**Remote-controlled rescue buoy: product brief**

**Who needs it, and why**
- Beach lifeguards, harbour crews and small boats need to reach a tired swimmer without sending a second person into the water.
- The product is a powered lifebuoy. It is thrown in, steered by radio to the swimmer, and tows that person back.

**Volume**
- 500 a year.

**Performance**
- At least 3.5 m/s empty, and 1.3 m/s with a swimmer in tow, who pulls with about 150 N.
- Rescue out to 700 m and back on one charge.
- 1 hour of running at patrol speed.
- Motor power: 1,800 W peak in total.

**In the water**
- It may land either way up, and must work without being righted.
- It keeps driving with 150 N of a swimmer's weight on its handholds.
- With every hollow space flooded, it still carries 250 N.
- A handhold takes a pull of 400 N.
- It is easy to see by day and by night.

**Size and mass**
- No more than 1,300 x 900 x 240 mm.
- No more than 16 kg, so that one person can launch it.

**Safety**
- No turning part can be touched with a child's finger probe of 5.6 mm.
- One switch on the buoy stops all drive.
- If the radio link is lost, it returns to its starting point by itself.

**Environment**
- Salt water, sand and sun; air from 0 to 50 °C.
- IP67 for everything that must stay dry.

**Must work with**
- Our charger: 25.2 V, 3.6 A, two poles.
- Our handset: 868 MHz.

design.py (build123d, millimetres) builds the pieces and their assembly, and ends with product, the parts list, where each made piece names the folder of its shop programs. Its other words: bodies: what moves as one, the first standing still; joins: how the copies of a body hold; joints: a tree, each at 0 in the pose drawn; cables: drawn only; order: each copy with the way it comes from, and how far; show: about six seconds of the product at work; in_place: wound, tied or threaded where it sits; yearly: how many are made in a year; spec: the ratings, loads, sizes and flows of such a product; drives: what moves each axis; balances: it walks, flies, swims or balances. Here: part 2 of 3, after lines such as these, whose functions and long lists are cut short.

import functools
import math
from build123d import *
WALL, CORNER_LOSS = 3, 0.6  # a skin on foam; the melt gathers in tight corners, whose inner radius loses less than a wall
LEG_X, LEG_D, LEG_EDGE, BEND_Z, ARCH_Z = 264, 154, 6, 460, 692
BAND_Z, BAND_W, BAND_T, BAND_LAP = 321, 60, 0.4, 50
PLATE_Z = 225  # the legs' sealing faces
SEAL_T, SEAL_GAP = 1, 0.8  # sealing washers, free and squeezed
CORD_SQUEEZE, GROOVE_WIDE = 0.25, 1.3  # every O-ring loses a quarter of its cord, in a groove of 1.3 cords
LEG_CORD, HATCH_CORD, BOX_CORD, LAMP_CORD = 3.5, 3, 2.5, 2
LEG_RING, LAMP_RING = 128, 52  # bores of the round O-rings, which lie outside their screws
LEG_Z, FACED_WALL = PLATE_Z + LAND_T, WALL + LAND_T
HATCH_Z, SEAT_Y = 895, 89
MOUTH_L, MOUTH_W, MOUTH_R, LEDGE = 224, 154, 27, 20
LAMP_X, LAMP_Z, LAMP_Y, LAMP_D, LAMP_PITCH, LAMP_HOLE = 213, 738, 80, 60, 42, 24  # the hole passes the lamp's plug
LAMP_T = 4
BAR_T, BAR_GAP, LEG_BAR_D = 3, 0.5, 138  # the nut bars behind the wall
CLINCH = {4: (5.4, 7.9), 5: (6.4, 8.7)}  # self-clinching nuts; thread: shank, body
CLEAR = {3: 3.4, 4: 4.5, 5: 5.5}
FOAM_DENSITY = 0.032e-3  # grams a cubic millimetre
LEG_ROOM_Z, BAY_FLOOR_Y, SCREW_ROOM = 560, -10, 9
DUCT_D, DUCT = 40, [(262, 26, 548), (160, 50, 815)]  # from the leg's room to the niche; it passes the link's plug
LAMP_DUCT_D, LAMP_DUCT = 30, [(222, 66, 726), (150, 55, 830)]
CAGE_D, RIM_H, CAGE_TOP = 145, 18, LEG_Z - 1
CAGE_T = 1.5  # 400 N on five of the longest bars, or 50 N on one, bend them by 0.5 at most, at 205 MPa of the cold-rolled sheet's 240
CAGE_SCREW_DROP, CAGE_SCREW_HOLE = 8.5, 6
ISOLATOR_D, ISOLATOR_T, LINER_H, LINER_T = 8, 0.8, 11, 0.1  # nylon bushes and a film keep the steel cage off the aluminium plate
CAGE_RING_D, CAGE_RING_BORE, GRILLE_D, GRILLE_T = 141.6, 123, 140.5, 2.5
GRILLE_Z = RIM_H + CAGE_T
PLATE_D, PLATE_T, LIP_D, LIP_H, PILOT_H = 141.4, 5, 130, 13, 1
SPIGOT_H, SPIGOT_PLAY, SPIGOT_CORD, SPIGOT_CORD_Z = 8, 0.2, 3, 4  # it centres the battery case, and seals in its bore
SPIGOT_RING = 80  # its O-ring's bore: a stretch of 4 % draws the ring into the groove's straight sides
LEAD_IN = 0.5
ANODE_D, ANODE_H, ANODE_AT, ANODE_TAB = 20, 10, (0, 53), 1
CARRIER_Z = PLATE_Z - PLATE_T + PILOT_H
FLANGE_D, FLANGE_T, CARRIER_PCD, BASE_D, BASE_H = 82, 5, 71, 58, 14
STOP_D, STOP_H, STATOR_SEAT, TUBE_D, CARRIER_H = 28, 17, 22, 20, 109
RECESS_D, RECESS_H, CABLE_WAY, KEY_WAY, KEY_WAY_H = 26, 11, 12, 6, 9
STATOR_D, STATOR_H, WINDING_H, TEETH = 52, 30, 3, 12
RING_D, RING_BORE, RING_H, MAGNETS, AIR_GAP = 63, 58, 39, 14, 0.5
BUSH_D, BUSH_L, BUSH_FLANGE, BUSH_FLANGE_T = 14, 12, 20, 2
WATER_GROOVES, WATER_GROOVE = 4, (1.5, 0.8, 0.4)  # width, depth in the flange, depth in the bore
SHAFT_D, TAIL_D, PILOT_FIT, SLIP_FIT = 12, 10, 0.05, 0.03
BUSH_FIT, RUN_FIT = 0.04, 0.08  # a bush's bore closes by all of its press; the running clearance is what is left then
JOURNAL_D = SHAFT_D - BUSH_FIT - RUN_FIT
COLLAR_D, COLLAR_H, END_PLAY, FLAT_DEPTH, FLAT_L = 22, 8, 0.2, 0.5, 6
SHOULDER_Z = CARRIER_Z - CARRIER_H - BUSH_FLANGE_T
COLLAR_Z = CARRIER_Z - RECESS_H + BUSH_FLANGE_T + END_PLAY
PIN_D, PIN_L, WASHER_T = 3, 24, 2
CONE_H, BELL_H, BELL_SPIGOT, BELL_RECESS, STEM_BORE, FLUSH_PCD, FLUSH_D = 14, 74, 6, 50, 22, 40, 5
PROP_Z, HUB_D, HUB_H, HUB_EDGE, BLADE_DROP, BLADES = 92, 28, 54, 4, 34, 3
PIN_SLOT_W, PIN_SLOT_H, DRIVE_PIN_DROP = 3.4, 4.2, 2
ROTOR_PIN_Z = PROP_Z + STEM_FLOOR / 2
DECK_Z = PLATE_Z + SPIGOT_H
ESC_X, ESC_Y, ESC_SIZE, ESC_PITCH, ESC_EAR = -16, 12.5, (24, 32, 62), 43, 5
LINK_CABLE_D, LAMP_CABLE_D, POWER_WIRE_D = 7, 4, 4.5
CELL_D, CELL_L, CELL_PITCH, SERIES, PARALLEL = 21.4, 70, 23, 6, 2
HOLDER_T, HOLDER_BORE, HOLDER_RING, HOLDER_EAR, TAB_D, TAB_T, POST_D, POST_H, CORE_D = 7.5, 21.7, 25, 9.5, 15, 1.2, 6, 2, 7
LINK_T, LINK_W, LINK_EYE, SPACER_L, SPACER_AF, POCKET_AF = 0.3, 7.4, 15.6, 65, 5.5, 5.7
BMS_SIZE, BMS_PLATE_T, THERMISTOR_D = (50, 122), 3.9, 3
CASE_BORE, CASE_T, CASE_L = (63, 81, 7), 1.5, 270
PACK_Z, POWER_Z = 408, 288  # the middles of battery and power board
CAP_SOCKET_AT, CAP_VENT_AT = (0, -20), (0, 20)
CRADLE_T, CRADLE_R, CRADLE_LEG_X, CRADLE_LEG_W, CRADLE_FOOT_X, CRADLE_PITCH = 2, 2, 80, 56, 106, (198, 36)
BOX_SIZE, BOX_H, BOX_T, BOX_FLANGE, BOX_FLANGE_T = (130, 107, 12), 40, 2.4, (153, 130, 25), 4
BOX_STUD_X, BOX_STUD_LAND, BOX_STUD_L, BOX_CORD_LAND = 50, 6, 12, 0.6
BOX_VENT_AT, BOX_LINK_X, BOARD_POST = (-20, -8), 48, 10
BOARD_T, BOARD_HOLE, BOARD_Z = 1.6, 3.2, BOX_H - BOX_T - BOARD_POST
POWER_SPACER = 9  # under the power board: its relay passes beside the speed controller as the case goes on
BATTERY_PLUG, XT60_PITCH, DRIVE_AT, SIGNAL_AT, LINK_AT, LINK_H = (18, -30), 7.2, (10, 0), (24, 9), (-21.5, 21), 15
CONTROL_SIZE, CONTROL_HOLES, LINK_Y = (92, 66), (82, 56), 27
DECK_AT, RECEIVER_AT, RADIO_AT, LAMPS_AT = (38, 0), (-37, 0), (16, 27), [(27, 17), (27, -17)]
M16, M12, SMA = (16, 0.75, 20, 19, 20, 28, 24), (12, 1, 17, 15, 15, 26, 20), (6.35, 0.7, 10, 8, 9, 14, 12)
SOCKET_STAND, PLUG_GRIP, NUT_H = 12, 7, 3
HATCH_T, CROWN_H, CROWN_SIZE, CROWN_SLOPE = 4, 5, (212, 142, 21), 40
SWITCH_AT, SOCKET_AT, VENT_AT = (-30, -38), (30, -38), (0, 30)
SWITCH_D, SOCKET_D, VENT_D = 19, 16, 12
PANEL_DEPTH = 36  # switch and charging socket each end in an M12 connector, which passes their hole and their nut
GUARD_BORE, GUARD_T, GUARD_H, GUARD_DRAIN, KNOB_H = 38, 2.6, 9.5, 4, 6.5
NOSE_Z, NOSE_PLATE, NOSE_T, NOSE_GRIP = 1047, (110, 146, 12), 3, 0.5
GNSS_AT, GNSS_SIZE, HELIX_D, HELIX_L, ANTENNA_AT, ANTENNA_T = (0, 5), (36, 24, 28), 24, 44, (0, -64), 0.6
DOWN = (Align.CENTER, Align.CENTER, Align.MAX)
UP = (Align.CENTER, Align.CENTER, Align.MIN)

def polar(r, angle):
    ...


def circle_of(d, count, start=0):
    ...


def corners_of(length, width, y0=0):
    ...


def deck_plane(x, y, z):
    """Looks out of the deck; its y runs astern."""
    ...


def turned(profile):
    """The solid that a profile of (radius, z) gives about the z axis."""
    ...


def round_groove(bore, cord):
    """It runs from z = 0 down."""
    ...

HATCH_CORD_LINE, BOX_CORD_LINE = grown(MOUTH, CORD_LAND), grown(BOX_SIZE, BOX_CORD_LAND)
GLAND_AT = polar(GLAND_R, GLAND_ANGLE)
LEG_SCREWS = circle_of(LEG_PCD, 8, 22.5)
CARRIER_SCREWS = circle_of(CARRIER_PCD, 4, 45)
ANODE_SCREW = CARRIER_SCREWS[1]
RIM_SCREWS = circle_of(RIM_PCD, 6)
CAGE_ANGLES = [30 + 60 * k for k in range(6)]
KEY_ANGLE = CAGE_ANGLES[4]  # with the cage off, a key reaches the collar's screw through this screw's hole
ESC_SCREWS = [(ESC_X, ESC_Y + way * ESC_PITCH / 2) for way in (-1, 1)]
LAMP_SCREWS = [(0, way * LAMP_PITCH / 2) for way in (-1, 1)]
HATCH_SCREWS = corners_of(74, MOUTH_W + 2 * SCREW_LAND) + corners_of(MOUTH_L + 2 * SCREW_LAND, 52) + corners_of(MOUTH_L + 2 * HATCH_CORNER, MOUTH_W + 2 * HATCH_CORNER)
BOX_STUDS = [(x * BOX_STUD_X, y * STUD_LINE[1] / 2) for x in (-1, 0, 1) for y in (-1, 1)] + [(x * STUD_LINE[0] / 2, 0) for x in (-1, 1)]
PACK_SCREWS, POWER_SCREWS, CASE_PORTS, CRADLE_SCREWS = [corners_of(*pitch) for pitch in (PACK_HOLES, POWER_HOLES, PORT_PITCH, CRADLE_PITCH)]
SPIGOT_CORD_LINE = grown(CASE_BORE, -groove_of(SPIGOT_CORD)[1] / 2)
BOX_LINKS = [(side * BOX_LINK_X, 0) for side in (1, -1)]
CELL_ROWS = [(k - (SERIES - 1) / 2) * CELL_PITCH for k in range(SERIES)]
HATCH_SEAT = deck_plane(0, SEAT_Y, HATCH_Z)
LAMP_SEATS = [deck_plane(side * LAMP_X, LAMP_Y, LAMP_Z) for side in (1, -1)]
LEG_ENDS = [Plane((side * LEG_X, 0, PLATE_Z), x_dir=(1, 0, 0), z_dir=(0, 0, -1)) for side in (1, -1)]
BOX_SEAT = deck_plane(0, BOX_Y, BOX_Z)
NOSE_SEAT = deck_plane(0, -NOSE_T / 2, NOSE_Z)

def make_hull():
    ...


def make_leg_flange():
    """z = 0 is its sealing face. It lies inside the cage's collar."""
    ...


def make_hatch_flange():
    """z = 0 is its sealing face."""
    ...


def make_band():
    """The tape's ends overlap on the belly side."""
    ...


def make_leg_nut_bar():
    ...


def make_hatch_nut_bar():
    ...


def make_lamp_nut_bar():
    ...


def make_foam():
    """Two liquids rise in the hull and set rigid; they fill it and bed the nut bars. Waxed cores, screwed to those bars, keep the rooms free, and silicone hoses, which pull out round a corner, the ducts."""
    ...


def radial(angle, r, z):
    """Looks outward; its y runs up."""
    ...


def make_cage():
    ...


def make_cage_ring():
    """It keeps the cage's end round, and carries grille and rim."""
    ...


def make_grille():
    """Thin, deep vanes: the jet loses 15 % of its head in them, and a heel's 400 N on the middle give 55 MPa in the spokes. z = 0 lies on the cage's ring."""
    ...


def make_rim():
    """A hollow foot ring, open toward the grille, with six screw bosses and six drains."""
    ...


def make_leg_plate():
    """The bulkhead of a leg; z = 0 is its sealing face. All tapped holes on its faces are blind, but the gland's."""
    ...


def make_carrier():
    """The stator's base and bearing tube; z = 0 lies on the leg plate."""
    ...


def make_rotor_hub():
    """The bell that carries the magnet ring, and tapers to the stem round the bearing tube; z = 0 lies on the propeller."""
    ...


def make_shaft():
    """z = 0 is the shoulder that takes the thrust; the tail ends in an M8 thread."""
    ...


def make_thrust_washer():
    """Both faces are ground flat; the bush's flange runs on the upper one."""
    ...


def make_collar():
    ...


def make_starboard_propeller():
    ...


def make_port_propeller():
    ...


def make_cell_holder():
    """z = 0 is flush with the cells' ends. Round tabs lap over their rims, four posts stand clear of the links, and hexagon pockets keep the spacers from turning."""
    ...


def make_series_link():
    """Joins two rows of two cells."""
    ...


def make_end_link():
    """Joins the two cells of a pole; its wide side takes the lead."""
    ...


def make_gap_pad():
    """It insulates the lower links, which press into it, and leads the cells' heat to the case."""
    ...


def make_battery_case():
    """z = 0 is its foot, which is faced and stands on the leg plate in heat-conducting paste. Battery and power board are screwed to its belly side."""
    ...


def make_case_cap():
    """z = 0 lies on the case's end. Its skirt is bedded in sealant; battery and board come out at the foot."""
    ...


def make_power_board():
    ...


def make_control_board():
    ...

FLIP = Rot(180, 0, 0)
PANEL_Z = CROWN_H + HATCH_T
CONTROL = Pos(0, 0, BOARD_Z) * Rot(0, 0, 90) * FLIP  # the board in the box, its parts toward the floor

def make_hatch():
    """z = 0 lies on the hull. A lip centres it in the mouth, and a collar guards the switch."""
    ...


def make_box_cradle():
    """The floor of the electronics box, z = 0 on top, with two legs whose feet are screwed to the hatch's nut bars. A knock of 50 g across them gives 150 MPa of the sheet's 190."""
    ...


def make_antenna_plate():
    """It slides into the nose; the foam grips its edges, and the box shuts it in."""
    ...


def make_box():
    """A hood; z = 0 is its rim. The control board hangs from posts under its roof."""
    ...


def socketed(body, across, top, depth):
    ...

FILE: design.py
def cap_screw(d, length):
    head = {4: 7, 5: 8.5}[d] / 2
    return socketed(turned([(0, -length), (d / 2, -length), (d / 2, 0), (head, 0), (head, d), (0, d)]), d - 1, d, 0.55 * d)


def button_screw(d, length):
    head, high = 0.95 * d, 0.55 * d
    return socketed(turned([(0, -length), (d / 2, -length), (d / 2, 0), (head, 0), (head, 0.15 * high), (0.7 * head, 0.75 * high), (0.42 * head, high), (0, high)]), 0.5 * d + 0.5, high, 0.6 * high)


def tapping_screw(d, length):
    head, high = 0.95 * d, 0.83 * d
    return turned([(0, -length), (0.1 * d, -length), (d / 2, 0.8 * d - length), (d / 2, 0), (head, 0), (head, 0.6 * high), (0.65 * head, high), (0, high)])


def ring(bore, outside, high):
    return turned([(bore / 2, 0), (outside / 2, 0), (outside / 2, high), (bore / 2, high)])


def hexagon(across, bore, high):
    with BuildPart() as nut:
        with BuildSketch():
            RegularPolygon(across / 2, 6, major_radius=False)
            Circle(bore / 2, mode=Mode.SUBTRACT)
        extrude(amount=high)
    return nut.part


def clinch_nut(d):
    shank, body = CLINCH[d]
    return turned([(d / 2, -0.9), (shank / 2, -0.9), (shank / 2, 0), (body / 2, 0), (body / 2, 2), (d / 2, 2)])


def make_stud():
    return turned([(0, 0), (1.5, 0), (1.5, BOX_STUD_L - 0.36), (1.14, BOX_STUD_L), (0, BOX_STUD_L)])


def o_ring(bore, cord):
    with BuildPart() as seal:
        Torus((bore + cord) / 2, cord / 2)
    return seal.part


def laid_o_ring(line, cord):
    """An O-ring as it lies in a groove along a rounded rectangle."""
    with BuildSketch() as plan:
        RectangleRounded(*line)
    with BuildPart() as seal:
        with BuildSketch(Plane.XZ):
            with Locations((line[0] / 2, 0)):
                Circle(cord / 2)
        sweep(path=plan.wire())
    return seal.part


def locknut(d):
    across, body, high = {3: (5.5, 2.4, 4), 8: (13, 6.8, 9.2)}[d]
    with BuildPart() as nut:
        add(hexagon(across, d, body))
        add(ring(d, 0.92 * across, high))
    return nut.part


def make_plate_anode():
    """Zinc cast on a steel tab; a screw of the carrier clamps the tab, so nothing loosens as the zinc wastes."""
    lump = Vector(ANODE_AT) - Vector(ANODE_SCREW)
    with BuildPart() as anode:
        with BuildSketch():
            SlotCenterPoint(lump / 2, lump, 9)
            Circle(CLEAR[4] / 2, mode=Mode.SUBTRACT)
        extrude(amount=-ANODE_TAB)
        with Locations(lump):
            add(turned([(0, 0), (0, -ANODE_H), (ANODE_D / 2, -ANODE_H, 3), (ANODE_D / 2, 0)]))
    return anode.part


def make_propeller_anode():
    """A zinc ring cast on a steel washer, which the propeller's nut clamps; a socket spanner fits inside it."""
    return turned([(4.2, 0), (HUB_D / 2, 0), (HUB_D / 2, ANODE_H - 1, 2), (ANODE_D / 2, ANODE_H - 1), (ANODE_D / 2, ANODE_TAB), (4.2, ANODE_TAB)])


def make_isolator():
    """z = 0 lies on the cage."""
    sleeve, low = CAGE_SCREW_HOLE / 2 - 0.2, 0.1 - CAGE_T
    return turned([(2.1, low), (sleeve, low), (sleeve, 0), (ISOLATOR_D / 2, 0), (ISOLATOR_D / 2, ISOLATOR_T), (2.1, ISOLATOR_T)])


def make_liner():
    """z = 0 is the leg plate's sealing face."""
    with BuildPart() as liner:
        with Locations((0, 0, -1 - LINER_H)):
            add(ring(PLATE_D, PLATE_D + 2 * LINER_T, LINER_H))
        with Locations(*[radial(a, PLATE_D / 2, -CAGE_SCREW_DROP) for a in CAGE_ANGLES]):
            Cylinder(CLEAR[4] / 2, 2, mode=Mode.SUBTRACT)
    return liner.part


def make_set_screw():
    return socketed(turned([(0, -5), (1.5, -5), (2, -4.5), (2, 0), (0, 0)]), 2, 0, 2)


def make_pin():
    r = PIN_D / 2 + 0.02  # three grooves throw up ridges that bite the hole; they are drawn as a plain oversize
    return turned([(0, 0), (r - 0.3, 0), (r, 0.6), (r, PIN_L - 0.3), (r - 0.3, PIN_L), (0, PIN_L)])


def make_bush():
    """z = 0 is the back of the flange. Grooves lead the water along the bore and out across the thrust face."""
    low, (width, in_flange, in_bore) = BUSH_FLANGE_T - BUSH_L, WATER_GROOVE
    with BuildPart() as bush:
        add(turned([(SHAFT_D / 2, low), (BUSH_D / 2 - 0.3, low), ((BUSH_D + BUSH_FIT) / 2, low + 0.8), ((BUSH_D + BUSH_FIT) / 2, 0), (BUSH_FLANGE / 2, 0), (BUSH_FLANGE / 2, BUSH_FLANGE_T), (SHAFT_D / 2, BUSH_FLANGE_T)]))
        with Locations((0, 0, BUSH_FLANGE_T)):
            with PolarLocations(SHAFT_D / 2, WATER_GROOVES):
                Box(2 * in_bore, width, BUSH_L, align=DOWN, mode=Mode.SUBTRACT)
                Box(BUSH_FLANGE / 2, width, in_flange, align=DOWN, mode=Mode.SUBTRACT)
    return bush.part


def make_stator():
    """Twelve teeth, their windings cast in resin."""
    r, w = STATOR_D / 2, WINDING_H
    with BuildPart() as stator:
        add(turned([(STATOR_SEAT / 2, 0), (r - 1, 0, 1.5), (r - 1, w), (r, w), (r, STATOR_H - w), (r - 1, STATOR_H - w), (r - 1, STATOR_H), (STATOR_SEAT / 2, STATOR_H)]))
        with PolarLocations(r, TEETH):
            Box(1.6, 2.5, STATOR_H, align=UP, mode=Mode.SUBTRACT)
    return stator.part


def make_magnet_ring():
    low, inner = CARRIER_Z - STOP_H - STATOR_H + WINDING_H - PROP_Z - BELL_H, STATOR_D / 2 + AIR_GAP
    with BuildPart() as rotor:
        add(ring(RING_BORE, RING_D, RING_H))
        with BuildSketch(Plane.XY.offset(low)):
            with PolarLocations(inner, MAGNETS):
                Rectangle(3, 9.5, align=(Align.MIN, Align.CENTER))
        extrude(amount=STATOR_H - 2 * WINDING_H)
    return rotor.part


PHASES = circle_of(4.8, 3, 90)


def make_gland():
    with BuildPart() as gland:
        add(turned([(0, -8), (8, -8), (8, 0), (7.6, 0), (7.6, 19), (10, 19), (7.6, 25), (0, 25)]))
        add(hexagon(19, 12, 3.5))
        with Locations((0, 0, 5.5)):
            add(hexagon(19, 12, 13.5))
        with Locations(*PHASES):
            Hole(1.9)
    return gland.part


def make_cable_bush():
    """z = 0 is the back of the flange; two sprung legs catch behind the carrier's base."""
    r, barb = CABLE_WAY / 2 - 0.05, -BASE_H - 0.2
    with BuildPart() as bush:
        add(turned([(4.75, barb - 1.8), (r - 0.4, barb - 1.8), (r + 0.45, barb), (r, barb), (r, 0), (7, 0), (7, 1), (4.75, 1)]))
        with Locations((0, 0, -4)):
            Box(CABLE_WAY + 2, 3, BASE_H, align=DOWN, mode=Mode.SUBTRACT)
    return bush.part


def make_speed_controller():
    """A potted board in an aluminium case, with two ears."""
    with BuildPart() as case:
        with BuildSketch():
            RectangleRounded(*ESC_SIZE[:2], 3)
        extrude(amount=ESC_SIZE[2])
        with BuildSketch():
            SlotCenterToCenter(ESC_PITCH, 10, rotation=90)
            with GridLocations(0, ESC_PITCH, 1, 2):
                Circle(CLEAR[4] / 2, mode=Mode.SUBTRACT)
        extrude(amount=ESC_EAR)
    return case.part


def make_cell():
    return turned([(0, 0), (CELL_D / 2, 0), (CELL_D / 2, CELL_L - 1.2), (4.5, CELL_L - 1.2), (4.5, CELL_L), (0, CELL_L)])


def make_protection_board():
    with BuildPart() as unit:
        with BuildSketch():
            RectangleRounded(*BMS_SIZE, 2)
            with Locations(*PACK_SCREWS):
                Circle(BOARD_HOLE / 2, mode=Mode.SUBTRACT)
        extrude(amount=BOARD_T)
        Box(BMS_SIZE[0] - 6, 62, BOARD_T + BMS_PLATE_T, align=UP)
    return unit.part


def make_thermistor():
    return turned([(0, -4), (THERMISTOR_D / 2, -4, 1), (THERMISTOR_D / 2, 4, 1), (0, 4)])


def make_lamp():
    with BuildPart() as lamp:
        add(turned([(0, 0), (LAMP_D / 2, 0), (LAMP_D / 2, LAMP_T), (15, LAMP_T), (14, 20, 11), (0, 20)]))
        add(round_groove(LAMP_RING, LAMP_CORD), rotation=(180, 0, 0), mode=Mode.SUBTRACT)
        with Locations(*LAMP_SCREWS):
            Hole(CLEAR[4] / 2)
    return lamp.part


def panel_tail(r):
    """The profile of the M12 connector at the back of a body of radius r."""
    return [(0, -PANEL_DEPTH), (M12[0] / 2, -PANEL_DEPTH), (M12[0] / 2, SOCKET_STAND - PANEL_DEPTH), (r, SOCKET_STAND - PANEL_DEPTH)]


def make_switch():
    """A quarter turn of its bar works it; a push does nothing. z = 0 lies on its seal, as with socket and vent."""
    r = SWITCH_D / 2
    with BuildPart() as switch:
        add(turned([*panel_tail(r - 1.5), (r - 1.5, -14), (r, -14), (r, 0), (12.5, 0), (12.5, 1), (11, 1.5), (0, 1.5)]))
        with BuildSketch():
            SlotOverall(20, 5, rotation=90)
        extrude(amount=KNOB_H)
    return switch.part


def make_socket():
    r = SOCKET_D / 2
    return turned([*panel_tail(r - 1), (r - 1, -12), (r, -12), (r, 0), (11, 0), (11, 2), (9, 2), (9, 2.5), (10.5, 2.5), (10.5, 7, 1.5), (0, 7)])


def make_vent():
    r = VENT_D / 2
    return turned([(0, -10), (r, -10), (r, 0), (9.5, 0), (9.5, 6, 2), (0, 6)])


def make_receiver():
    """Satellite receiver and compass; its helical antenna points ahead, and sees the sky with either face up."""
    with BuildPart() as unit:
        with BuildSketch():
            RectangleRounded(*GNSS_SIZE[:2], 3)
        extrude(amount=GNSS_SIZE[2])
        with Locations(Location((0, -GNSS_SIZE[1] / 2, GNSS_SIZE[2] / 2), (90, 0, 0))):
            add(turned([(0, 0), (HELIX_D / 2, 0), (HELIX_D / 2, HELIX_L, 5), (0, HELIX_L)]))
    return unit.part


def make_antenna():
    with BuildPart() as strip:
        Box(80, 12, ANTENNA_T, align=UP)
    return strip.part


SOCKET_TOP = BOARD_POST + BOX_T + SOCKET_STAND


def sealed_socket(kind):
    """z = 0 is its back; its pins, which are soldered through the board or to a ribbon, aren't drawn"""
    r, shoulder, seat = kind[0] / 2, kind[2] / 2, BOARD_POST - SEAL_GAP
    return turned([(0, 0), (shoulder - 2, 0), (shoulder - 2, seat - 3), (shoulder, seat - 3), (shoulder, seat), (r, seat), (r, SOCKET_TOP - LEAD_IN), (r - LEAD_IN, SOCKET_TOP), (0, SOCKET_TOP)])


def cable_level(kind):
    """How far above its socket's back a plug's cable leaves."""
    return SOCKET_TOP - PLUG_GRIP + kind[5] - kind[4] / 3 - 1


def elbow_plug(kind):
    """In its socket's frame; its cable leaves along +x."""
    d, _, _, _, body, high, reach = kind
    low = SOCKET_TOP - PLUG_GRIP
    with BuildPart() as plug:
        add(turned([(d / 2, low), (body / 2, low), (body / 2, low + high, 0.8), (0, low + high), (0, SOCKET_TOP), (d / 2, SOCKET_TOP)]))
        with Locations((0, 0, cable_level(kind))):
            Cylinder(body / 3, reach, rotation=(0, 90, 0), align=UP)
    return plug.part


# ---------------------------------------------------------------- places

LEGS = [Pos(LEG_X, 0, 0), Pos(-LEG_X, 0, 0)]  # port, starboard
SHAFTS = [leg * Rot(0, 0, KEY_ANGLE) for leg in LEGS]
CAGES = [leg * Pos(0, 0, RIM_H) for leg in LEGS]
HATCH, BOX, NOSE = Location(HATCH_SEAT), Location(BOX_SEAT), Location(NOSE_SEAT)
LAMPS = [Location(seat) for seat in LAMP_SEATS]
PACK_FLOORS, POWER_FLOORS = [[leg * Location(deck_plane(0, -CASE_BORE[1] / 2, z)) for leg in LEGS] for z in (PACK_Z, POWER_Z)]  # inside the cases' belly walls
STRINGS = [floor * Pos(0, 0, POST_H + CELL_L / 2) for floor in PACK_FLOORS]
POWERS = [floor * Pos(0, 0, POWER_SPACER) for floor in POWER_FLOORS]
CAPS = [leg * Pos(0, 0, PLATE_Z + CASE_L) for leg in LEGS]
LOWER, UPPER = Rot(0, 180, 0) * Pos(0, 0, CELL_L / 2), Pos(0, 0, CELL_L / 2)  # the cells' ends
THERMISTOR_AT = Vector(CELL_PITCH / 2, CELL_ROWS[2], 10) + Vector(polar((CELL_D + THERMISTOR_D) / 2, 50))


def at(frames, points=((0, 0),), z=0, turn=Location()):
    return [frame * Pos(x, y, z) * turn for frame in frames for x, y in points]


def within(frames, places):
    return [frame * place for frame in frames for place in places]


def socket_places(boards, points, cable_way):
    return at(within([BOX], boards), points, turn=FLIP * Rot(0, 0, cable_way))


LINK_SOCKETS = at(CAPS, [CAP_SOCKET_AT], -BOARD_POST, Rot(0, 0, 90)) + at([BOX], BOX_LINKS, BOARD_Z, Rot(0, 0, 90))  # on the cases, and on the box
PANEL_SOCKETS = [HATCH * Pos(*place, PANEL_Z + SEAL_GAP - PANEL_DEPTH + SOCKET_TOP) * FLIP * Rot(0, 0, turn) for place, turn in ((SWITCH_AT, 180), (SOCKET_AT, 0))]
LAMP_SOCKETS, DECK_SOCKETS = socket_places([CONTROL], LAMPS_AT, 0), socket_places([CONTROL], [DECK_AT], 0)
RECEIVER_SOCKETS, RADIO_SOCKETS = socket_places([CONTROL], [RECEIVER_AT], 180), socket_places([CONTROL], [RADIO_AT], 180)
SMALL_SOCKETS = LAMP_SOCKETS + DECK_SOCKETS + RECEIVER_SOCKETS


def lead(d, finish, frame, corners, bend=3.4):
    """A cable from corner to corner, each corner rounded to bend x d."""
    points = [(frame * Pos(*c)).position for c in corners]
    ways = [(b - a).normalized() for a, b in zip(points, points[1:])]
    through = [(points[0], ways[0])]
    for corner, before, after in zip(points[1:], ways, ways[1:]):
        cut = bend * d * math.tan(math.radians(before.get_angle(after)) / 2)
        through += [(corner - before * cut, before), (corner + after * cut, after)]
    through.append((points[-1], ways[-1]))
    return {"d": d, "finish": finish, "through": [["hull", [round(v, 2) for v in p], [round(v, 3) for v in way]] for p, way in through]}


def plug_end(socket, kind):
    return (socket * Pos(kind[6], 0, cable_level(kind))).position


def leg_cables(n, side):
    leg, (gx, gy) = LEGS[n], GLAND_AT
    cables = [lead(3.6, colour, leg, [(gx + x, gy + y, CARRIER_Z - STOP_H), (gx + x, gy + y, DECK_Z + 44 + x), (ESC_X + ESC_SIZE[0] / 2, gy + y, DECK_Z + 44 + x)])
              for (x, y), colour in zip(PHASES, ("blue rubber", "yellow rubber", "green rubber"))]
    start, end = (Vector(side * x, y, z) for x, y, z in DUCT)
    low, high, bend = plug_end(LINK_SOCKETS[n], M16), plug_end(LINK_SOCKETS[2 + n], M16), 3.6 * LINK_CABLE_D
    way = [low, (low.X, low.Y + bend, low.Z), (low.X, low.Y + bend, LEG_ROOM_Z - 4), start + (end - start) * 0.2, end,
           (end.X - side * 16, end.Y, high.Z - bend), (high.X, high.Y, high.Z - bend), high]
    cables.append(lead(LINK_CABLE_D, "grey rubber", Location(), way))
    plug, (x, y, z) = plug_end(LAMP_SOCKETS[n], M12), LAMP_DUCT[1]
    way = [(side * LAMP_X, LAMP_Y, LAMP_Z), (side * LAMP_X, y + 6, LAMP_Z), (side * (x + 8), y + 14, z - 8), (side * (x - 25), y + 14, z + 10), (side * 95, plug.Y, z + 10), (plug.X, plug.Y, z + 10), plug]
    cables.append(lead(LAMP_CABLE_D, "black rubber", Location(), way))
    return cables


def battery_cables(n):
    string, face, bms, edge, cables = STRINGS[n], CELL_L / 2 + LINK_T, CELL_L / 2 + POST_H, BMS_SIZE[0] / 2, []
    for way, colour, row in ((-1, "red rubber", CELL_ROWS[0]), (1, "black rubber", CELL_ROWS[-1])):
        cables.append(lead(POWER_WIRE_D, colour, string, [(0, row + way * 1.25 * LINK_W, face), (0, way * BMS_SIZE[1] / 2, bms + BOARD_T)]))
    x, out = (CELL_PITCH + LINK_W) / 2, edge + 4
    for row, z in enumerate([-face - 0.6, face + 0.6] * 2 + [-face - 0.6], 1):
        y, pad = CELL_ROWS[row], CELL_ROWS[row] - CELL_PITCH / 2 * (z > 0)
        cables.append(lead(1.2, "white rubber", string, [(x, y, z), (out, y, z), (out, pad, bms + 0.8), (edge, pad, bms + 0.8)], 3))
    tx, ty, tz = THERMISTOR_AT
    cables.append(lead(1, "black rubber", string, [(tx, ty, tz + 4), (tx, ty, tz + 8), (out, ty, tz + 15), (out, ty, bms + 0.8), (edge, ty, bms + 0.8)], 3))
    # The thermistor's other half goes to the speed controller, whose end is given in the string's frame.
    ex, ey, ez = ESC_X + 8, PACK_Z - DECK_Z - ESC_SIZE[2], ESC_Y + 15 + (CASE_BORE[1] - CELL_L) / 2 - POST_H
    way = [(tx, ty, tz - 4), (tx, ty, tz - 8), (edge + 2, ty, tz - 15), (edge + 2, ey - 38, tz - 15), (edge + 2, ey - 38, ez), (ex, ey - 38, ez), (ex, ey, ez)]
    cables.append(lead(1, "black rubber", string, way, 3))
    return cables


def power_cables(n):
    """From the power board's four plugs to protection board, speed controller and the socket in the cap."""
    floor, cables = -CASE_BORE[1] / 2, []
    board, bms, esc_top = floor + POWER_SPACER + BOARD_T, floor + CELL_L + 2 * POST_H + BOARD_T, DECK_Z + ESC_SIZE[2]
    for way, colour in ((-1, "red rubber"), (1, "black rubber")):
        x, z = BATTERY_PLUG[0] + way * XT60_PITCH / 2, POWER_Z - BATTERY_PLUG[1]
        cables.append(lead(POWER_WIRE_D, colour, LEGS[n], [(x, bms, PACK_Z - BMS_SIZE[1] / 2), (x, bms, z), (x, board, z)], 3))
        x, y, z, top = DRIVE_AT[0] + way * XT60_PITCH / 2, ESC_Y + 8 - way * 3, POWER_Z - DRIVE_AT[1], esc_top + 20
        cables.append(lead(POWER_WIRE_D, colour, LEGS[n], [(x - 28, y, esc_top), (x - 28, y, top), (x, y, top), (x, y, z), (x, board, z)], 3))
    x, y, z = SIGNAL_AT[0], ESC_Y - 8, POWER_Z - SIGNAL_AT[1]
    cables.append(lead(2, "white rubber", LEGS[n], [(ESC_X, y, esc_top), (ESC_X, y, esc_top + 12), (x, y, esc_top + 12), (x, y, z), (x, board, z)]))
    x, y, z, side, back = LINK_AT[0], board + LINK_H + 8, POWER_Z - LINK_AT[1], 2.5 - CASE_BORE[0] / 2, PLATE_Z + CASE_L - BOARD_POST
    way = [(x, board, z), (x, y, z), (side, y, z + 12), (side, y, back - 3), (CAP_SOCKET_AT[0] - 10, CAP_SOCKET_AT[1], back - 3), (*CAP_SOCKET_AT, back)]
    return [*cables, lead(2, "grey rubber", LEGS[n], way)]


def bow_cables():
    """The two branches of the hatch's lead lie in loops behind the box, so that the hatch lifts 200 mm before their plugs are undone."""
    plug, cables = (HATCH.inverse() * Pos(plug_end(DECK_SOCKETS[0], M12))).position, []
    for panel_socket, side, d in zip(PANEL_SOCKETS, (-1, 1), (3, 4)):
        start, x, low, aft = (HATCH.inverse() * Pos(plug_end(panel_socket, M12))).position, side * (CRADLE_LEG_X - 8), BAY_FLOOR_Y - SEAT_Y + 10, MOUTH_W / 2 - 10
        way = [start, (x, start.Y, start.Z), (x, aft, start.Z), (x, aft, low), (side * 2.2, aft, low), (side * 2.2, aft, plug.Z), (side * 2.2, plug.Y, plug.Z)]
        cables.append(lead(d, "red rubber", HATCH, way))
    for x, y in BOX_LINKS:
        side, low = math.copysign(1, x), BOARD_Z - BOARD_T - LINK_H - 7
        header = (side * LINK_Y, -side * LINK_AT[1])
        cables.append(lead(2, "grey rubber", BOX, [(x, y, BOARD_Z), (x, y, low), (*header, low), (*header, BOARD_Z - BOARD_T)]))
    plug, back, y = plug_end(RECEIVER_SOCKETS[0], M12), NOSE_Z - GNSS_AT[1] - GNSS_SIZE[1] / 2, (NOSE_T + GNSS_SIZE[2]) / 2
    cables.append(lead(5, "grey rubber", Location(), [plug, (0, plug.Y, plug.Z + 14), (0, y, back - 16), (0, y, back)]))
    plug, y, z = plug_end(RADIO_SOCKETS[0], SMA), NOSE_T / 2 + ANTENNA_T + 1.4, NOSE_Z - ANTENNA_AT[1]
    cables.append(lead(2.8, "black rubber", Location(), [plug, (plug.X, plug.Y, plug.Z + 6), (plug.X - 11, plug.Y, plug.Z + 22), (plug.X - 11, plug.Y, 975), (plug.X, y, 1025), (plug.X, y, z)]))
    return cables


if __name__ == "__main__":
    m4x8, m4x16, m3x16, m3x6 = button_screw(4, 8), button_screw(4, 16), button_screw(3, 16), button_screw(3, 6)
    cap_m4, cap_m5, st29 = cap_screw(4, 12), cap_screw(5, 20), tapping_screw(2.9, 9.5)
    pin_across = Pos(-PIN_L / 2, 0, 0) * Rot(0, 90, 0)
    cells = [Pos(x * CELL_PITCH / 2, y, 0) * Rot(180 * (row % 2), 0, 0) * Pos(0, 0, -CELL_L / 2) for row, y in enumerate(CELL_ROWS) for x in (-1, 1)]
    links = at([LOWER], [(0, k * 2 * CELL_PITCH) for k in (-1, 0, 1)]) + at([UPPER], [(0, -CELL_PITCH), (0, CELL_PITCH)])
    end_links = [UPPER * Rot(0, 0, a) * Pos(0, CELL_ROWS[-1], 0) for a in (0, 180)]
    bushes = [Pos(0, 0, CARRIER_Z - RECESS_H), Pos(0, 0, CARRIER_Z - CARRIER_H) * FLIP]
    carrier_screws = [Pos(*screw, CARRIER_Z - FLANGE_T - ANODE_TAB * (screw == ANODE_SCREW)) * FLIP for screw in CARRIER_SCREWS]
    cage_screws = within(LEGS, [Location(radial(a, CAGE_D / 2, PLATE_Z - CAGE_SCREW_DROP)) for a in CAGE_ANGLES])
    leg_bars = [Pos(0, 0, PLATE_Z + FACED_WALL) * Rot(0, 0, 90 * k) for k in range(4)]
    hatch_bars = [HATCH * Pos(0, 0, -FACED_WALL - BAR_T / 2) * Rot(*turn) * Pos(0, 0, -BAR_T / 2) for turn in ((0, 0, 180), (0, 180, 0), (180, 0, 0), (0, 0, 0))]
    vents = [HATCH * Pos(*VENT_AT, PANEL_Z), BOX * Pos(*BOX_VENT_AT, BOX_H), *at(CAPS, [CAP_VENT_AT], BOX_T)]
    nut_z = PROP_Z - HUB_H - 1.6

    def copies(piece, places):
        return [place * piece for place in places]

    def socket_seals(kind, places):
        return copies(ring(kind[0], kind[2], SEAL_T), at(places, z=BOARD_POST - SEAL_T))

    def socket_nuts(kind, places):
        return copies(hexagon(kind[3], kind[0], NUT_H), at(places, z=BOARD_POST + BOX_T))

    def in_groove(cord):
        return (0.5 - CORD_SQUEEZE / 2) * cord

    assembly = Compound(children=[
        Location() * make_hull(),  # Hull-1
        *copies(make_leg_flange(), [Location(end) for end in LEG_ENDS]),  # Leg flange
        HATCH * make_hatch_flange(),  # Hatch flange-1
        *copies(make_band(), at(LEGS, z=BAND_Z)),  # Reflective band
        *copies(make_leg_nut_bar(), within(LEGS, leg_bars)),  # Leg nut bar
        *copies(clinch_nut(5), at(LEGS, LEG_SCREWS, PLATE_Z + FACED_WALL + BAR_T)),  # Leg clinch nut
        *copies(make_hatch_nut_bar(), hatch_bars),  # Hatch nut bar
        *copies(make_lamp_nut_bar(), at(LAMPS, z=-WALL - BAR_T)),  # Lamp nut bar
        *copies(clinch_nut(4), at([HATCH], HATCH_SCREWS, -FACED_WALL - BAR_T, FLIP) + at(LAMPS, LAMP_SCREWS, -WALL - BAR_T, FLIP)),  # Deck clinch nut
        *copies(clinch_nut(4), at([HATCH], CRADLE_SCREWS, -FACED_WALL - BAR_T, FLIP)),  # Cradle clinch nut
        Location() * make_foam(),  # Buoyancy foam-1
        *copies(o_ring(LEG_RING, LEG_CORD), at(LEGS, z=PLATE_Z - in_groove(LEG_CORD))),  # Leg gasket
        *copies(make_leg_plate(), at(LEGS, z=PLATE_Z)),  # Leg plate
        *copies(ring(5, 10, SEAL_T), at(LEGS, LEG_SCREWS, PLATE_Z - PLATE_T, FLIP)),  # Plate screw seal
        *copies(cap_m5, at(LEGS, LEG_SCREWS, PLATE_Z - PLATE_T - SEAL_T, FLIP)),  # Plate screw
        *copies(ring(16, 20, SEAL_T), at(LEGS, [GLAND_AT], DECK_Z)),  # Gland seal
        *copies(make_gland(), at(LEGS, [GLAND_AT], DECK_Z + SEAL_GAP)),  # Gland
        *copies(make_carrier(), at(LEGS, z=CARRIER_Z)),  # Motor carrier
        *copies(make_cable_bush(), at(LEGS, [GLAND_AT], CARRIER_Z)),  # Cable bush
        *copies(make_plate_anode(), at(LEGS, [ANODE_SCREW], CARRIER_Z - FLANGE_T)),  # Plate anode
        *copies(cap_m4, within(LEGS, carrier_screws)),  # Carrier screw
        *copies(make_bush(), within(LEGS, bushes)),  # Bush
        *copies(make_stator(), at(LEGS, z=CARRIER_Z - STOP_H - STATOR_H)),  # Stator
        *copies(make_magnet_ring(), at(SHAFTS, z=PROP_Z + BELL_H)),  # Magnet ring
        *copies(make_rotor_hub(), at(SHAFTS, z=PROP_Z)),  # Rotor hub
        *copies(make_shaft(), at(SHAFTS, z=SHOULDER_Z)),  # Shaft
        *copies(make_thrust_washer(), at(SHAFTS, z=SHOULDER_Z - WASHER_T)),  # Thrust washer
        *copies(make_pin(), at(SHAFTS, z=ROTOR_PIN_Z, turn=pin_across)),  # Rotor pin
        *copies(make_collar(), at(SHAFTS, z=COLLAR_Z)),  # Collar

        *copies(make_set_screw(), at(SHAFTS, [(JOURNAL_D / 2 - FLAT_DEPTH + 5, 0)], COLLAR_Z + COLLAR_H / 2, Rot(0, 90, 0))),  # Collar screw
        *copies(make_pin(), at(SHAFTS, z=PROP_Z - DRIVE_PIN_DROP, turn=pin_across)),  # Drive pin
        SHAFTS[0] * Pos(0, 0, PROP_Z) * make_port_propeller(),  # Port propeller-1
        SHAFTS[1] * Pos(0, 0, PROP_Z) * make_starboard_propeller(),  # Starboard propeller-1
        *copies(ring(8.4, 16, 1.6), at(SHAFTS, z=PROP_Z - HUB_H, turn=FLIP)),  # Propeller washer
        *copies(make_propeller_anode(), at(SHAFTS, z=nut_z, turn=FLIP)),  # Propeller anode
        *copies(locknut(8), at(SHAFTS, z=nut_z - ANODE_TAB, turn=FLIP)),  # Propeller nut
        *copies(make_liner(), at(LEGS, z=PLATE_Z)),  # Cage liner
        *copies(make_cage(), CAGES),  # Cage
        *copies(make_cage_ring(), CAGES),  # Cage ring
        *copies(make_grille(), at(LEGS, z=GRILLE_Z)),  # Grille
        *copies(make_rim(), LEGS),  # Rim
        *copies(tapping_screw(2.9, 16), at(LEGS, RIM_SCREWS, GRILLE_Z + GRILLE_T)),  # Rim screw
        *copies(make_isolator(), cage_screws),  # Cage isolator
        *copies(m4x8, at(cage_screws, z=ISOLATOR_T)),  # Cage screw
        *copies(make_speed_controller(), at(LEGS, [(ESC_X, ESC_Y)], DECK_Z)),  # Speed controller
        *copies(cap_m4, at(LEGS, ESC_SCREWS, DECK_Z + ESC_EAR)),  # Controller screw
        *copies(make_cell(), within(STRINGS, cells)),  # Cell
        *copies(make_cell_holder(), within(STRINGS, [LOWER, UPPER])),  # Cell holder
        *copies(make_series_link(), within(STRINGS, links)),  # Series link
        *copies(make_end_link(), within(STRINGS, end_links)),  # End link
        *copies(hexagon(SPACER_AF, 3, SPACER_L), at(STRINGS, PACK_SCREWS, -SPACER_L / 2, Rot(0, 0, 30))),  # Pack spacer
        *copies(make_protection_board(), at(within(STRINGS, [UPPER]), z=POST_H)),  # Protection board
        *copies(m3x16, at(within(STRINGS, [UPPER]), PACK_SCREWS, POST_H + BOARD_T)),  # Pack screw
        *copies(make_thermistor(), within(STRINGS, [Pos(*THERMISTOR_AT)])),  # Thermistor
        *copies(make_gap_pad(), PACK_FLOORS),  # Gap pad
        *copies(make_battery_case(), at(LEGS, z=PLATE_Z)),  # Battery case
        *copies(ring(3, 7, SEAL_T), at(PACK_FLOORS, PACK_SCREWS, -CASE_T, FLIP)),  # Battery screw seal
        *copies(m3x16, at(PACK_FLOORS, PACK_SCREWS, -CASE_T - SEAL_T, FLIP)),  # Battery screw
        *copies(make_power_board(), POWERS),  # Power board
        *copies(hexagon(SPACER_AF, 3, POWER_SPACER), at(POWER_FLOORS, POWER_SCREWS)),  # Board spacer
        *copies(m3x6, at(POWERS, POWER_SCREWS, BOARD_T)),  # Power board screw
        *copies(ring(3, 7, SEAL_T), at(POWER_FLOORS, POWER_SCREWS, -CASE_T, FLIP)),  # Spacer screw seal
        *copies(m3x6, at(POWER_FLOORS, POWER_SCREWS, -CASE_T - SEAL_T, FLIP)),  # Spacer screw
        *copies(laid_o_ring(SPIGOT_CORD_LINE, SPIGOT_CORD), at(LEGS, z=PLATE_Z + SPIGOT_CORD_Z)),  # Case gasket
        *copies(ring(4, 9, SEAL_T), at(LEGS, CASE_PORTS, PLATE_Z - PLATE_T, FLIP)),  # Case screw seal
        *copies(cap_screw(4, 20), at(LEGS, CASE_PORTS, PLATE_Z - PLATE_T - SEAL_T, FLIP)),  # Case screw
        *copies(make_case_cap(), CAPS),  # Case cap
        *copies(tapping_screw(3.9, 13), at(CAPS, CASE_PORTS, BOX_T)),  # Cap screw
        BOX * make_box_cradle(),  # Box cradle-1
        *copies(ring(4.3, 9, 0.8), at([HATCH], CRADLE_SCREWS, CRADLE_T - FACED_WALL)),  # Cradle washer
        *copies(button_screw(4, 10), at([HATCH], CRADLE_SCREWS, CRADLE_T - FACED_WALL + 0.8)),  # Cradle screw
        *copies(make_stud(), at([BOX], BOX_STUDS, -CRADLE_T)),  # Box stud
        BOX * Pos(0, 0, in_groove(BOX_CORD)) * laid_o_ring(BOX_CORD_LINE, BOX_CORD),  # Box gasket-1
        BOX * make_box(),  # Electronics box-1
        *copies(ring(3.2, 7, 0.5), at([BOX], BOX_STUDS, BOX_FLANGE_T)),  # Box washer
        *copies(locknut(3), at([BOX], BOX_STUDS, BOX_FLANGE_T + 0.5)),  # Box nut
        BOX * CONTROL * make_control_board(),  # Control board-1
        *copies(st29, at([BOX * CONTROL], corners_of(*CONTROL_HOLES), BOARD_T)),  # Control board screw
        *copies(sealed_socket(M16), LINK_SOCKETS),  # Link socket
        *copies(sealed_socket(M12), LAMP_SOCKETS),  # Lamp socket
        *copies(sealed_socket(M12), DECK_SOCKETS),  # Deck socket
        *copies(sealed_socket(M12), RECEIVER_SOCKETS),  # Receiver socket
        *copies(sealed_socket(SMA), RADIO_SOCKETS),  # Radio socket
        *socket_seals(M16, LINK_SOCKETS),  # Link socket seal
        *socket_seals(M12, SMALL_SOCKETS),  # Small socket seal
        *socket_seals(SMA, RADIO_SOCKETS),  # Radio socket seal
        *socket_nuts(M16, LINK_SOCKETS),  # Link socket nut
        *socket_nuts(M12, SMALL_SOCKETS),  # Small socket nut
        *socket_nuts(SMA, RADIO_SOCKETS),  # Radio socket nut
        *copies(elbow_plug(M16), LINK_SOCKETS),  # Link plug
        *copies(elbow_plug(M12), LAMP_SOCKETS),  # Lamp plug
        *copies(elbow_plug(M12), DECK_SOCKETS),  # Deck plug
        PANEL_SOCKETS[0] * elbow_plug(M12),  # Switch plug-1
        PANEL_SOCKETS[1] * elbow_plug(M12),  # Charge plug-1
        *copies(elbow_plug(M12), RECEIVER_SOCKETS),  # Receiver plug
        *copies(elbow_plug(SMA), RADIO_SOCKETS),  # Radio plug
        NOSE * make_antenna_plate(),  # Antenna plate-1
        NOSE * Pos(*GNSS_AT, NOSE_T) * make_receiver(),  # Satellite receiver-1
        NOSE * Pos(*ANTENNA_AT, NOSE_T) * make_antenna(),  # Radio antenna-1
        *copies(o_ring(LAMP_RING, LAMP_CORD), at(LAMPS, z=in_groove(LAMP_CORD))),  # Lamp gasket
        *copies(make_lamp(), LAMPS),  # Lamp
        *copies(ring(4, 9, SEAL_T), at([HATCH], HATCH_SCREWS, HATCH_T) + at(LAMPS, LAMP_SCREWS, LAMP_T)),  # Deck screw seal
        *copies(m4x16, at(LAMPS, LAMP_SCREWS, LAMP_T + SEAL_T)),  # Lamp screw
        HATCH * Pos(0, 0, in_groove(HATCH_CORD)) * laid_o_ring(HATCH_CORD_LINE, HATCH_CORD),  # Hatch gasket-1
        HATCH * make_hatch(),  # Hatch-1
        *copies(button_screw(4, 20), at([HATCH], HATCH_SCREWS, HATCH_T + SEAL_T)),  # Hatch screw
        HATCH * Pos(*SWITCH_AT, PANEL_Z) * ring(SWITCH_D, 25, SEAL_T),  # Switch seal-1
        HATCH * Pos(*SWITCH_AT, PANEL_Z + SEAL_GAP) * make_switch(),  # Main switch-1
        HATCH * Pos(*SWITCH_AT, CROWN_H) * FLIP * hexagon(22, SWITCH_D, NUT_H),  # Switch nut-1
        HATCH * Pos(*SOCKET_AT, PANEL_Z) * ring(SOCKET_D, 22, SEAL_T),  # Socket seal-1
        HATCH * Pos(*SOCKET_AT, PANEL_Z + SEAL_GAP) * make_socket(),  # Charging socket-1
        HATCH * Pos(*SOCKET_AT, CROWN_H) * FLIP * hexagon(19, SOCKET_D, NUT_H),  # Socket nut-1
        *copies(ring(VENT_D, 19, SEAL_T), vents),  # Vent seal
        *copies(make_vent(), at(vents, z=SEAL_GAP)),  # Vent
        *copies(hexagon(15, VENT_D, NUT_H), [vent * Pos(0, 0, -wall) * FLIP for vent, wall in zip(vents, (HATCH_T, BOX_T, BOX_T, BOX_T))]),  # Vent nut
    ])


# ---------------------------------------------------------------- product

def of(name, leg, count=1):
    """The copies of a piece on side 1 (port) or 2 (starboard)."""
    return [f"{name}-{(leg - 1) * count + k + 1}" for k in range(count)]


def put(names, way, travel):
    return {"put": names, "from": way, "travel": travel}


def thread(male, d, pitch, z0, z1):
    return [{"male": male, "d": d, "pitch": pitch, "from": [0, 0, z0], "to": [0, 0, z1]}]


def a4(name):
    return {"bought": name, "material": "stainless steel 316", "finish": "stainless steel"}


def seal(size):
    return {"bought": f"flat sealing washer {size} x {SEAL_T}", "material": "rubber EPDM", "finish": "black rubber"}


def bonded_seal(size):
    return a4(f"self-centring bonded washer {size} x {SEAL_T}, stainless A4 with an EPDM lip")


def silicone_ring(bore, cord):
    return {"bought": f"O-ring {bore:.0f} x {cord:g}, 50 Shore", "material": "silicone", "finish": "red rubber"}


def laid_ring(line, cord):
    length, width, radius = line
    bore = (2 * (length + width) - (8 - math.tau) * radius) / math.pi - cord
    return silicone_ring(bore, cord)


def socket(name, kind, grams, back="pins for a circuit board"):
    return {"bought": f"{name}, IP68, rear mounted, with {back}", "material": "brass C360", "finish": "nickel", "grams": grams,
            "threads": thread(True, *kind[:2], BOARD_POST, SOCKET_TOP)}


def socket_nut(size, kind):
    return {"bought": f"panel nut {size}", "material": "brass C360", "finish": "nickel", "threads": thread(False, *kind[:2], 0, NUT_H)}


def plug(name, kind, grams, cable="its cable"):
    return {"bought": f"{name}, IP68, angled, moulded onto {cable}", "material": "TPU", "finish": "black plastic", "grams": grams,
            "threads": thread(False, *kind[:2], SOCKET_TOP - PLUG_GRIP, SOCKET_TOP)}


AHEAD, ASTERN, DECKWARD, BELLYWARD = [0, 0, 1], [0, 0, -1], [0, 1, 0], [0, -1, 0]
PROPELLERS = {1: "Port propeller-1", 2: "Starboard propeller-1"}
TURNING = ["Magnet ring", "Rotor hub", "Shaft", "Thrust washer", "Rotor pin", "Collar", "Collar screw", "Drive pin", "Propeller washer", "Propeller anode", "Propeller nut"]
PANEL_TAIL = thread(True, *M12[:2], SOCKET_STAND - PANEL_DEPTH, -PANEL_DEPTH)
CONTROL_SOCKETS = [*of("Lamp socket", 1, 2), "Deck socket-1", "Receiver socket-1", "Radio socket-1"]


def nut_bars():
    """Each bar with its clinch nuts, and its way from its place out through the leg's mouth or the hatch's."""
    bars = []
    for k in range(8):
        x, y = polar((LEG_BAR_D / 2 - BAR_GAP) / math.sqrt(2), 45 + 90 * k)
        bars.append((f"Leg nut bar-{k + 1}", of("Leg clinch nut", k + 1, 2), AHEAD, [[0, 0, 8], [-x, -y, 0], [0, 0, -30]]))
    for k, (x, y) in enumerate(corners_of(2, 2)):
        bars.append((f"Hatch nut bar-{k + 1}", of("Deck clinch nut", 1, 12)[k::4] + of("Cradle clinch nut", k + 1), BELLYWARD, [[0, -8, 0], [-50 * x, 0, 40 * y], [0, 50, 0]]))
    for k, side in enumerate((1, -1)):
        bars.append((f"Lamp nut bar-{k + 1}", of("Deck clinch nut", 7 + k, 2), BELLYWARD, [[0, -40, 0], [-side * LAMP_X, 0, HATCH_Z - LAMP_Z], [0, 90, 0]]))
    return bars


def side_joins(n):
    cells, links, ends = of("Cell", n, 12), of("Series link", n, 5), of("End link", n, 2)
    return [
        [f"Leg flange-{n}", "Hull-1", "weld"],  # hot plate, over its whole face
        [f"Reflective band-{n}", "Hull-1", "glue"],  # self-adhesive, on flamed polyethylene
        [f"Cage liner-{n}", f"Leg plate-{n}", "glue"],  # self-adhesive
        *[[bush, f"Motor carrier-{n}", "press"] for bush in of("Bush", n, 2)],  # their flanges are shut in by washer and collar
        [f"Cable bush-{n}", f"Motor carrier-{n}", "snap"],
        [f"Stator-{n}", f"Motor carrier-{n}", "press"],  # on a knurl, against a shoulder
        [f"Magnet ring-{n}", f"Rotor hub-{n}", "press"],  # on a knurl, against a shoulder
        [f"Rotor pin-{n}", f"Rotor hub-{n}", "press"],
        [f"Drive pin-{n}", f"Shaft-{n}", "press"],
        [f"Cage ring-{n}", f"Cage-{n}", "weld"],  # TIG, from outside
        [f"Case cap-{n}", f"Battery case-{n}", "glue"],  # marine sealant round the skirt; four screws hold it
        *[[link, cell, "weld"] for link, row in zip(links, (0, 2, 4, 1, 3)) for cell in cells[2 * row:2 * row + 4]],  # spot welds from one side
        *[[link, cell, "weld"] for link, row in zip(ends, (5, 0)) for cell in cells[2 * row:2 * row + 2]],
        [f"Thermistor-{n}", cells[5], "glue"],
    ]


def case_order(n):
    """Battery and board slide in at the foot with their leads plugged, and are drawn down onto the wall from outside."""
    holders, links = of("Cell holder", n, 2), of("Series link", n, 5)
    battery = [{"put": holders[:1]}, put(of("Cell", n, 12), DECKWARD, 20), put(of("Pack spacer", n, 4), DECKWARD, 80), put(of("Thermistor", n), [1, 0, 0], 15),
               put(holders[1:], DECKWARD, 20), put(links[:3], BELLYWARD, 10), put(links[3:] + of("End link", n, 2), DECKWARD, 10),
               put(of("Protection board", n), DECKWARD, 10), put(of("Pack screw", n, 4), DECKWARD, 30), put(of("Gap pad", n), BELLYWARD, 10)]
    power = [{"put": of("Power board", n)}, put(of("Board spacer", n, 4), BELLYWARD, 10), put(of("Power board screw", n, 4), DECKWARD, 40)]
    cap = [{"put": of("Case cap", n)}, put(of("Link socket seal", n), ASTERN, 20), put(of("Link socket", n), ASTERN, 40), put(of("Link socket nut", n), AHEAD, 20),
           put(of("Vent seal", n + 2), AHEAD, 10), put(of("Vent", n + 2), AHEAD, 20), put(of("Vent nut", n + 2), ASTERN, 20)]
    return [{"put": of("Battery case", n)}, {"group": f"cap {n}", "steps": cap}, put([f"@cap {n}"], AHEAD, 20), put(of("Cap screw", n, 4), AHEAD, 30),
            {"group": f"battery {n}", "steps": battery}, {"put": [f"@battery {n}"], "path": [[0, 1, 0], [0, 0, -CASE_L]]},
            put(of("Battery screw seal", n, 4), BELLYWARD, 10), put(of("Battery screw", n, 4), BELLYWARD, 30),
            {"group": f"power {n}", "steps": power}, put([f"@power {n}"], ASTERN, 130),
            put(of("Spacer screw seal", n, 4), BELLYWARD, 10), put(of("Spacer screw", n, 4), BELLYWARD, 20)]


def leg_order(n):
    """A cord draws the link's cable up its duct as the drive goes in."""
    across = [*polar(1, KEY_ANGLE), 0]
    rotor = [{"put": of("Shaft", n)}, put(of("Thrust washer", n), ASTERN, 95), put(of("Rotor hub", n), ASTERN, 160),
             put(of("Rotor pin", n), across, 35), put(of("Magnet ring", n), AHEAD, 55)]
    motor = [{"put": of("Motor carrier", n)}, put(of("Cable bush", n), AHEAD, 20), put(of("Bush", n, 2)[:1], AHEAD, 30), put(of("Bush", n, 2)[1:], ASTERN, 20), put(of("Stator", n), ASTERN, 100),
             {"group": f"rotor {n}", "steps": rotor}, put([f"@rotor {n}"], ASTERN, 120), put(of("Collar", n), AHEAD, 20), put(of("Collar screw", n), across, 45)]
    drive = [{"put": of("Leg plate", n)}, {"put": of("Cage liner", n), "in_place": "wound"}, put(of("Gland seal", n), AHEAD, 10), put(of("Gland", n), AHEAD, 20),
             {"group": f"motor {n}", "steps": motor}, put([f"@motor {n}"], ASTERN, 30), put(of("Plate anode", n), ASTERN, 8), put(of("Carrier screw", n, 4), ASTERN, 60),
             put(of("Drive pin", n), across, 35),
             put(of("Speed controller", n), AHEAD, 40), put(of("Controller screw", n, 2), AHEAD, 80), put(of("Leg gasket", n), AHEAD, 80), put(of("Case gasket", n), AHEAD, 80),
             {"group": f"case {n}", "steps": case_order(n)}, put([f"@case {n}"], AHEAD, 80), put(of("Case screw seal", n, 4), ASTERN, 30), put(of("Case screw", n, 4), ASTERN, 60),
             put(of("Link plug", n), AHEAD, 20)]
    cage = [{"put": of("Cage", n)}, put(of("Cage ring", n), ASTERN, 10), put(of("Grille", n), AHEAD, 230), put(of("Rim", n), ASTERN, 20), put(of("Rim screw", n, 6), AHEAD, 220)]
    return [{"group": f"drive {n}", "steps": drive}, put([f"@drive {n}"], ASTERN, 320), put(of("Plate screw seal", n, 8), ASTERN, 220), put(of("Plate screw", n, 8), ASTERN, 220),
            put([PROPELLERS[n]], ASTERN, 80), put(of("Propeller washer", n), ASTERN, 25), put(of("Propeller anode", n), ASTERN, 25), put(of("Propeller nut", n), ASTERN, 25),
            {"group": f"cage {n}", "steps": cage}, put([f"@cage {n}"], ASTERN, 210),
            *[put([copy], [*polar(1, a), 0], 15) for name in ("Cage isolator", "Cage screw") for copy, a in zip(of(name, n, 6), CAGE_ANGLES)]]


hood_order = [
    {"put": ["Electronics box-1"]}, put(["Vent seal-2"], DECKWARD, 10), put(["Vent-2"], DECKWARD, 20), put(["Vent nut-2"], BELLYWARD, 50),
    put(of("Link socket seal", 2, 2), BELLYWARD, 50), put(of("Link socket", 2, 2), BELLYWARD, 60),
    {"group": "control", "steps": [{"put": ["Control board-1"]}, put(CONTROL_SOCKETS, DECKWARD, 10), put([*of("Small socket seal", 1, 4), "Radio socket seal-1"], DECKWARD, 20)]},
    put(["@control"], BELLYWARD, 60), put([*of("Link socket nut", 2, 2), *of("Small socket nut", 1, 4), "Radio socket nut-1"], DECKWARD, 20),
    put(of("Control board screw", 1, 4), BELLYWARD, 50), put(["Box gasket-1"], BELLYWARD, 10),
]
box_order = [
    {"put": ["Box cradle-1"]}, put(of("Box stud", 1, 8), BELLYWARD, 20),
    {"group": "hood", "steps": hood_order}, put(["@hood"], DECKWARD, 100), put(of("Box washer", 1, 8), DECKWARD, 100), put(of("Box nut", 1, 8), DECKWARD, 100),
]
# Switch and charging socket go in bare; the branches of the Y-lead are plugged onto them behind their nuts.
hatch_order = [
    {"put": ["Hatch-1"]}, put(["Switch seal-1", "Socket seal-1", "Vent seal-1"], DECKWARD, 20),
    put(["Main switch-1", "Charging socket-1", "Vent-1"], DECKWARD, 50), put(["Switch nut-1", "Socket nut-1", "Vent nut-1"], BELLYWARD, 40),
    put(["Switch plug-1", "Charge plug-1", "Hatch gasket-1"], BELLYWARD, 20),
]

product = {
    "name": "Remote-controlled rescue buoy",
    "yearly": 500,
    "pieces": {
        "Hull": {"folder": "hull", "material": "HDPE", "finish": "#ee2d14 plastic"},
        "Leg flange": {"folder": "leg_flange", "material": "HDPE", "finish": "#ee2d14 plastic"},
        "Hatch flange": {"folder": "hatch_flange", "material": "HDPE", "finish": "#ee2d14 plastic"},
        "Leg nut bar": {"folder": "leg_nut_bar", "material": "aluminium 5052-H32", "finish": "anodised aluminium"},
        "Hatch nut bar": {"folder": "hatch_nut_bar", "material": "aluminium 5052-H32", "finish": "anodised aluminium"},
        "Lamp nut bar": {"folder": "lamp_nut_bar", "material": "aluminium 5052-H32", "finish": "anodised aluminium"},
        "Leg plate": {"folder": "leg_plate", "material": "aluminium 6061-T6", "finish": "anodised aluminium"},
        "Motor carrier": {"folder": "carrier", "material": "aluminium 6061-T6", "finish": "anodised aluminium"},
        "Rotor hub": {"folder": "rotor_hub", "material": "aluminium 6061-T6", "finish": "anodised aluminium"},
        "Shaft": {"folder": "shaft", "material": "stainless steel 316", "finish": "stainless steel"},
        "Thrust washer": {"folder": "thrust_washer", "material": "stainless steel 316", "finish": "stainless steel"},
        "Collar": {"folder": "collar", "material": "stainless steel 316", "finish": "stainless steel"},
        "Port propeller": {"folder": "port_propeller", "material": "aluminium A356", "finish": "polished aluminium"},
        "Starboard propeller": {"folder": "starboard_propeller", "material": "aluminium A356", "finish": "polished aluminium"},
        "Cage": {"folder": "cage", "material": "stainless steel 316", "finish": "stainless steel"},
        "Cage ring": {"folder": "cage_ring", "material": "stainless steel 316", "finish": "stainless steel"},
        "Grille": {"folder": "grille", "material": "PA6-GF30", "finish": "black plastic"},
        "Rim": {"folder": "rim", "material": "PP", "finish": "black plastic"},
        "Cell holder": {"folder": "cell_holder", "material": "PC-ABS V0", "finish": "black plastic"},
        "Series link": {"folder": "series_link", "material": "steel DC01", "finish": "nickel"},  # both links are cut from strip that comes nickel plated
        "End link": {"folder": "end_link", "material": "steel DC01", "finish": "nickel"},
        "Gap pad": {"folder": "gap_pad", "material": "silicone", "finish": "grey rubber"},  # soft, ceramic filled, 3 W/m K
        "Battery case": {"folder": "battery_case", "material": "aluminium 6063-T6", "finish": "anodised aluminium"},
        "Case cap": {"folder": "case_cap", "material": "PC-ABS V0", "finish": "light grey plastic"},
        "Box cradle": {"folder": "box_cradle", "material": "aluminium 5052-H32", "finish": "anodised aluminium"},
        "Power board": {"folder": "power_board", "material": "FR4", "finish": "green"},
        "Control board": {"folder": "control_board", "material": "FR4", "finish": "green"},
        "Electronics box": {"folder": "box", "material": "PC-ABS V0", "finish": "light grey plastic"},
        "Hatch": {"folder": "hatch", "material": "ASA", "finish": "#ee2d14 plastic"},
        "Antenna plate": {"folder": "antenna_plate", "material": "ABS", "finish": "black plastic"},
        # 43 litres of closed cells: with every room and duct flooded, the buoy still carries over 30 kg.
        "Buoyancy foam": {"bought": "two-part rigid closed-cell polyurethane buoyancy foam, 32 kg/m3, poured", "material": "rigid polyurethane", "finish": "#e8dca8 plastic", "grams": round(make_foam().volume * FOAM_DENSITY, -1)},
        "Reflective band": {"bought": "self-adhesive retroreflective marine tape, 60 wide", "material": "PET", "finish": "#d4d2de plastic", "grams": 12},
        "Leg gasket": {"bought": f"ORING {LEG_RING}x{LEG_CORD}", "material": "rubber EPDM", "finish": "black rubber"},
        "Lamp gasket": {"bought": f"ORING {LAMP_RING}x{LAMP_CORD}", "material": "rubber EPDM", "finish": "black rubber"},
        "Hatch gasket": laid_ring(HATCH_CORD_LINE, HATCH_CORD),
        "Case gasket": silicone_ring(SPIGOT_RING, SPIGOT_CORD),  # fitted with PFPE grease
        "Box gasket": laid_ring(BOX_CORD_LINE, BOX_CORD),
        "Stator": {"bought": "frameless flooded brushless motor 5224, 220 rpm/V, 24 V 900 W", "finish": "dark grey plastic", "grams": 330},
        "Magnet ring": {"bought": "frameless flooded brushless motor 5224, 220 rpm/V, 24 V 900 W", "finish": "stainless steel", "grams": 205},
        # A pump grade with graphite and PTFE, good for 5 m/s and 3 MPa m/s in running water; the thrust face sees 2.6 m/s and 1.5 MPa m/s at most
        "Bush": {"bought": "flanged water-lubricated polymer pump bearing 12 x 14 x 12 with four grooves", "material": "PPS-GF40", "finish": "grey plastic"},
        "Plate anode": {"bought": "zinc anode 20 x 10 on a stainless tab for M4", "material": "zinc", "finish": "zinc"},
        "Propeller anode": {"bought": "zinc propeller nut anode 28 x 9 on a stainless washer for M8", "material": "zinc", "finish": "zinc"},
        "Cage isolator": {"bought": "nylon shoulder washer M4", "material": "PA6", "finish": "light grey plastic"},
        "Cage liner": {"bought": f"self-adhesive polyester isolating tape, {LINER_H} x {LINER_T}", "material": "PET", "finish": "clear"},
        "Gland": {"bought": "IP68 cable gland M16 x 1.5 with three-hole seal", "material": "stainless steel 316", "finish": "stainless steel", "grams": 30, "threads": thread(True, 16, 1.5, 0, -8)},
        "Speed controller": {"bought": "potted reversing brushless speed controller 6S 25.2 V 60 A, limits set to 45 A in the motor and 40 A from the battery, set to stop when its pulse ends, with telemetry and a thermistor input", "finish": "blue paint", "grams": 105},
        "Cell": {"bought": "high-drain lithium-ion cell 21700, 3.6 V 4.5 Ah 45 A", "material": "steel DC01", "finish": "#9a6fd0 plastic", "grams": 70},  # a sleeved steel can with bare poles; 13 milliohm, good to 80 C
        "Protection board": {"bought": "lithium-ion protection and balancing board 6S 25.2 V 60 A, with cut-out at 70 C", "finish": "green", "grams": 50},
        "Thermistor": {"bought": "twin NTC thermistor 2 x 10k, a lead at each end", "finish": "black plastic", "grams": 0.5},
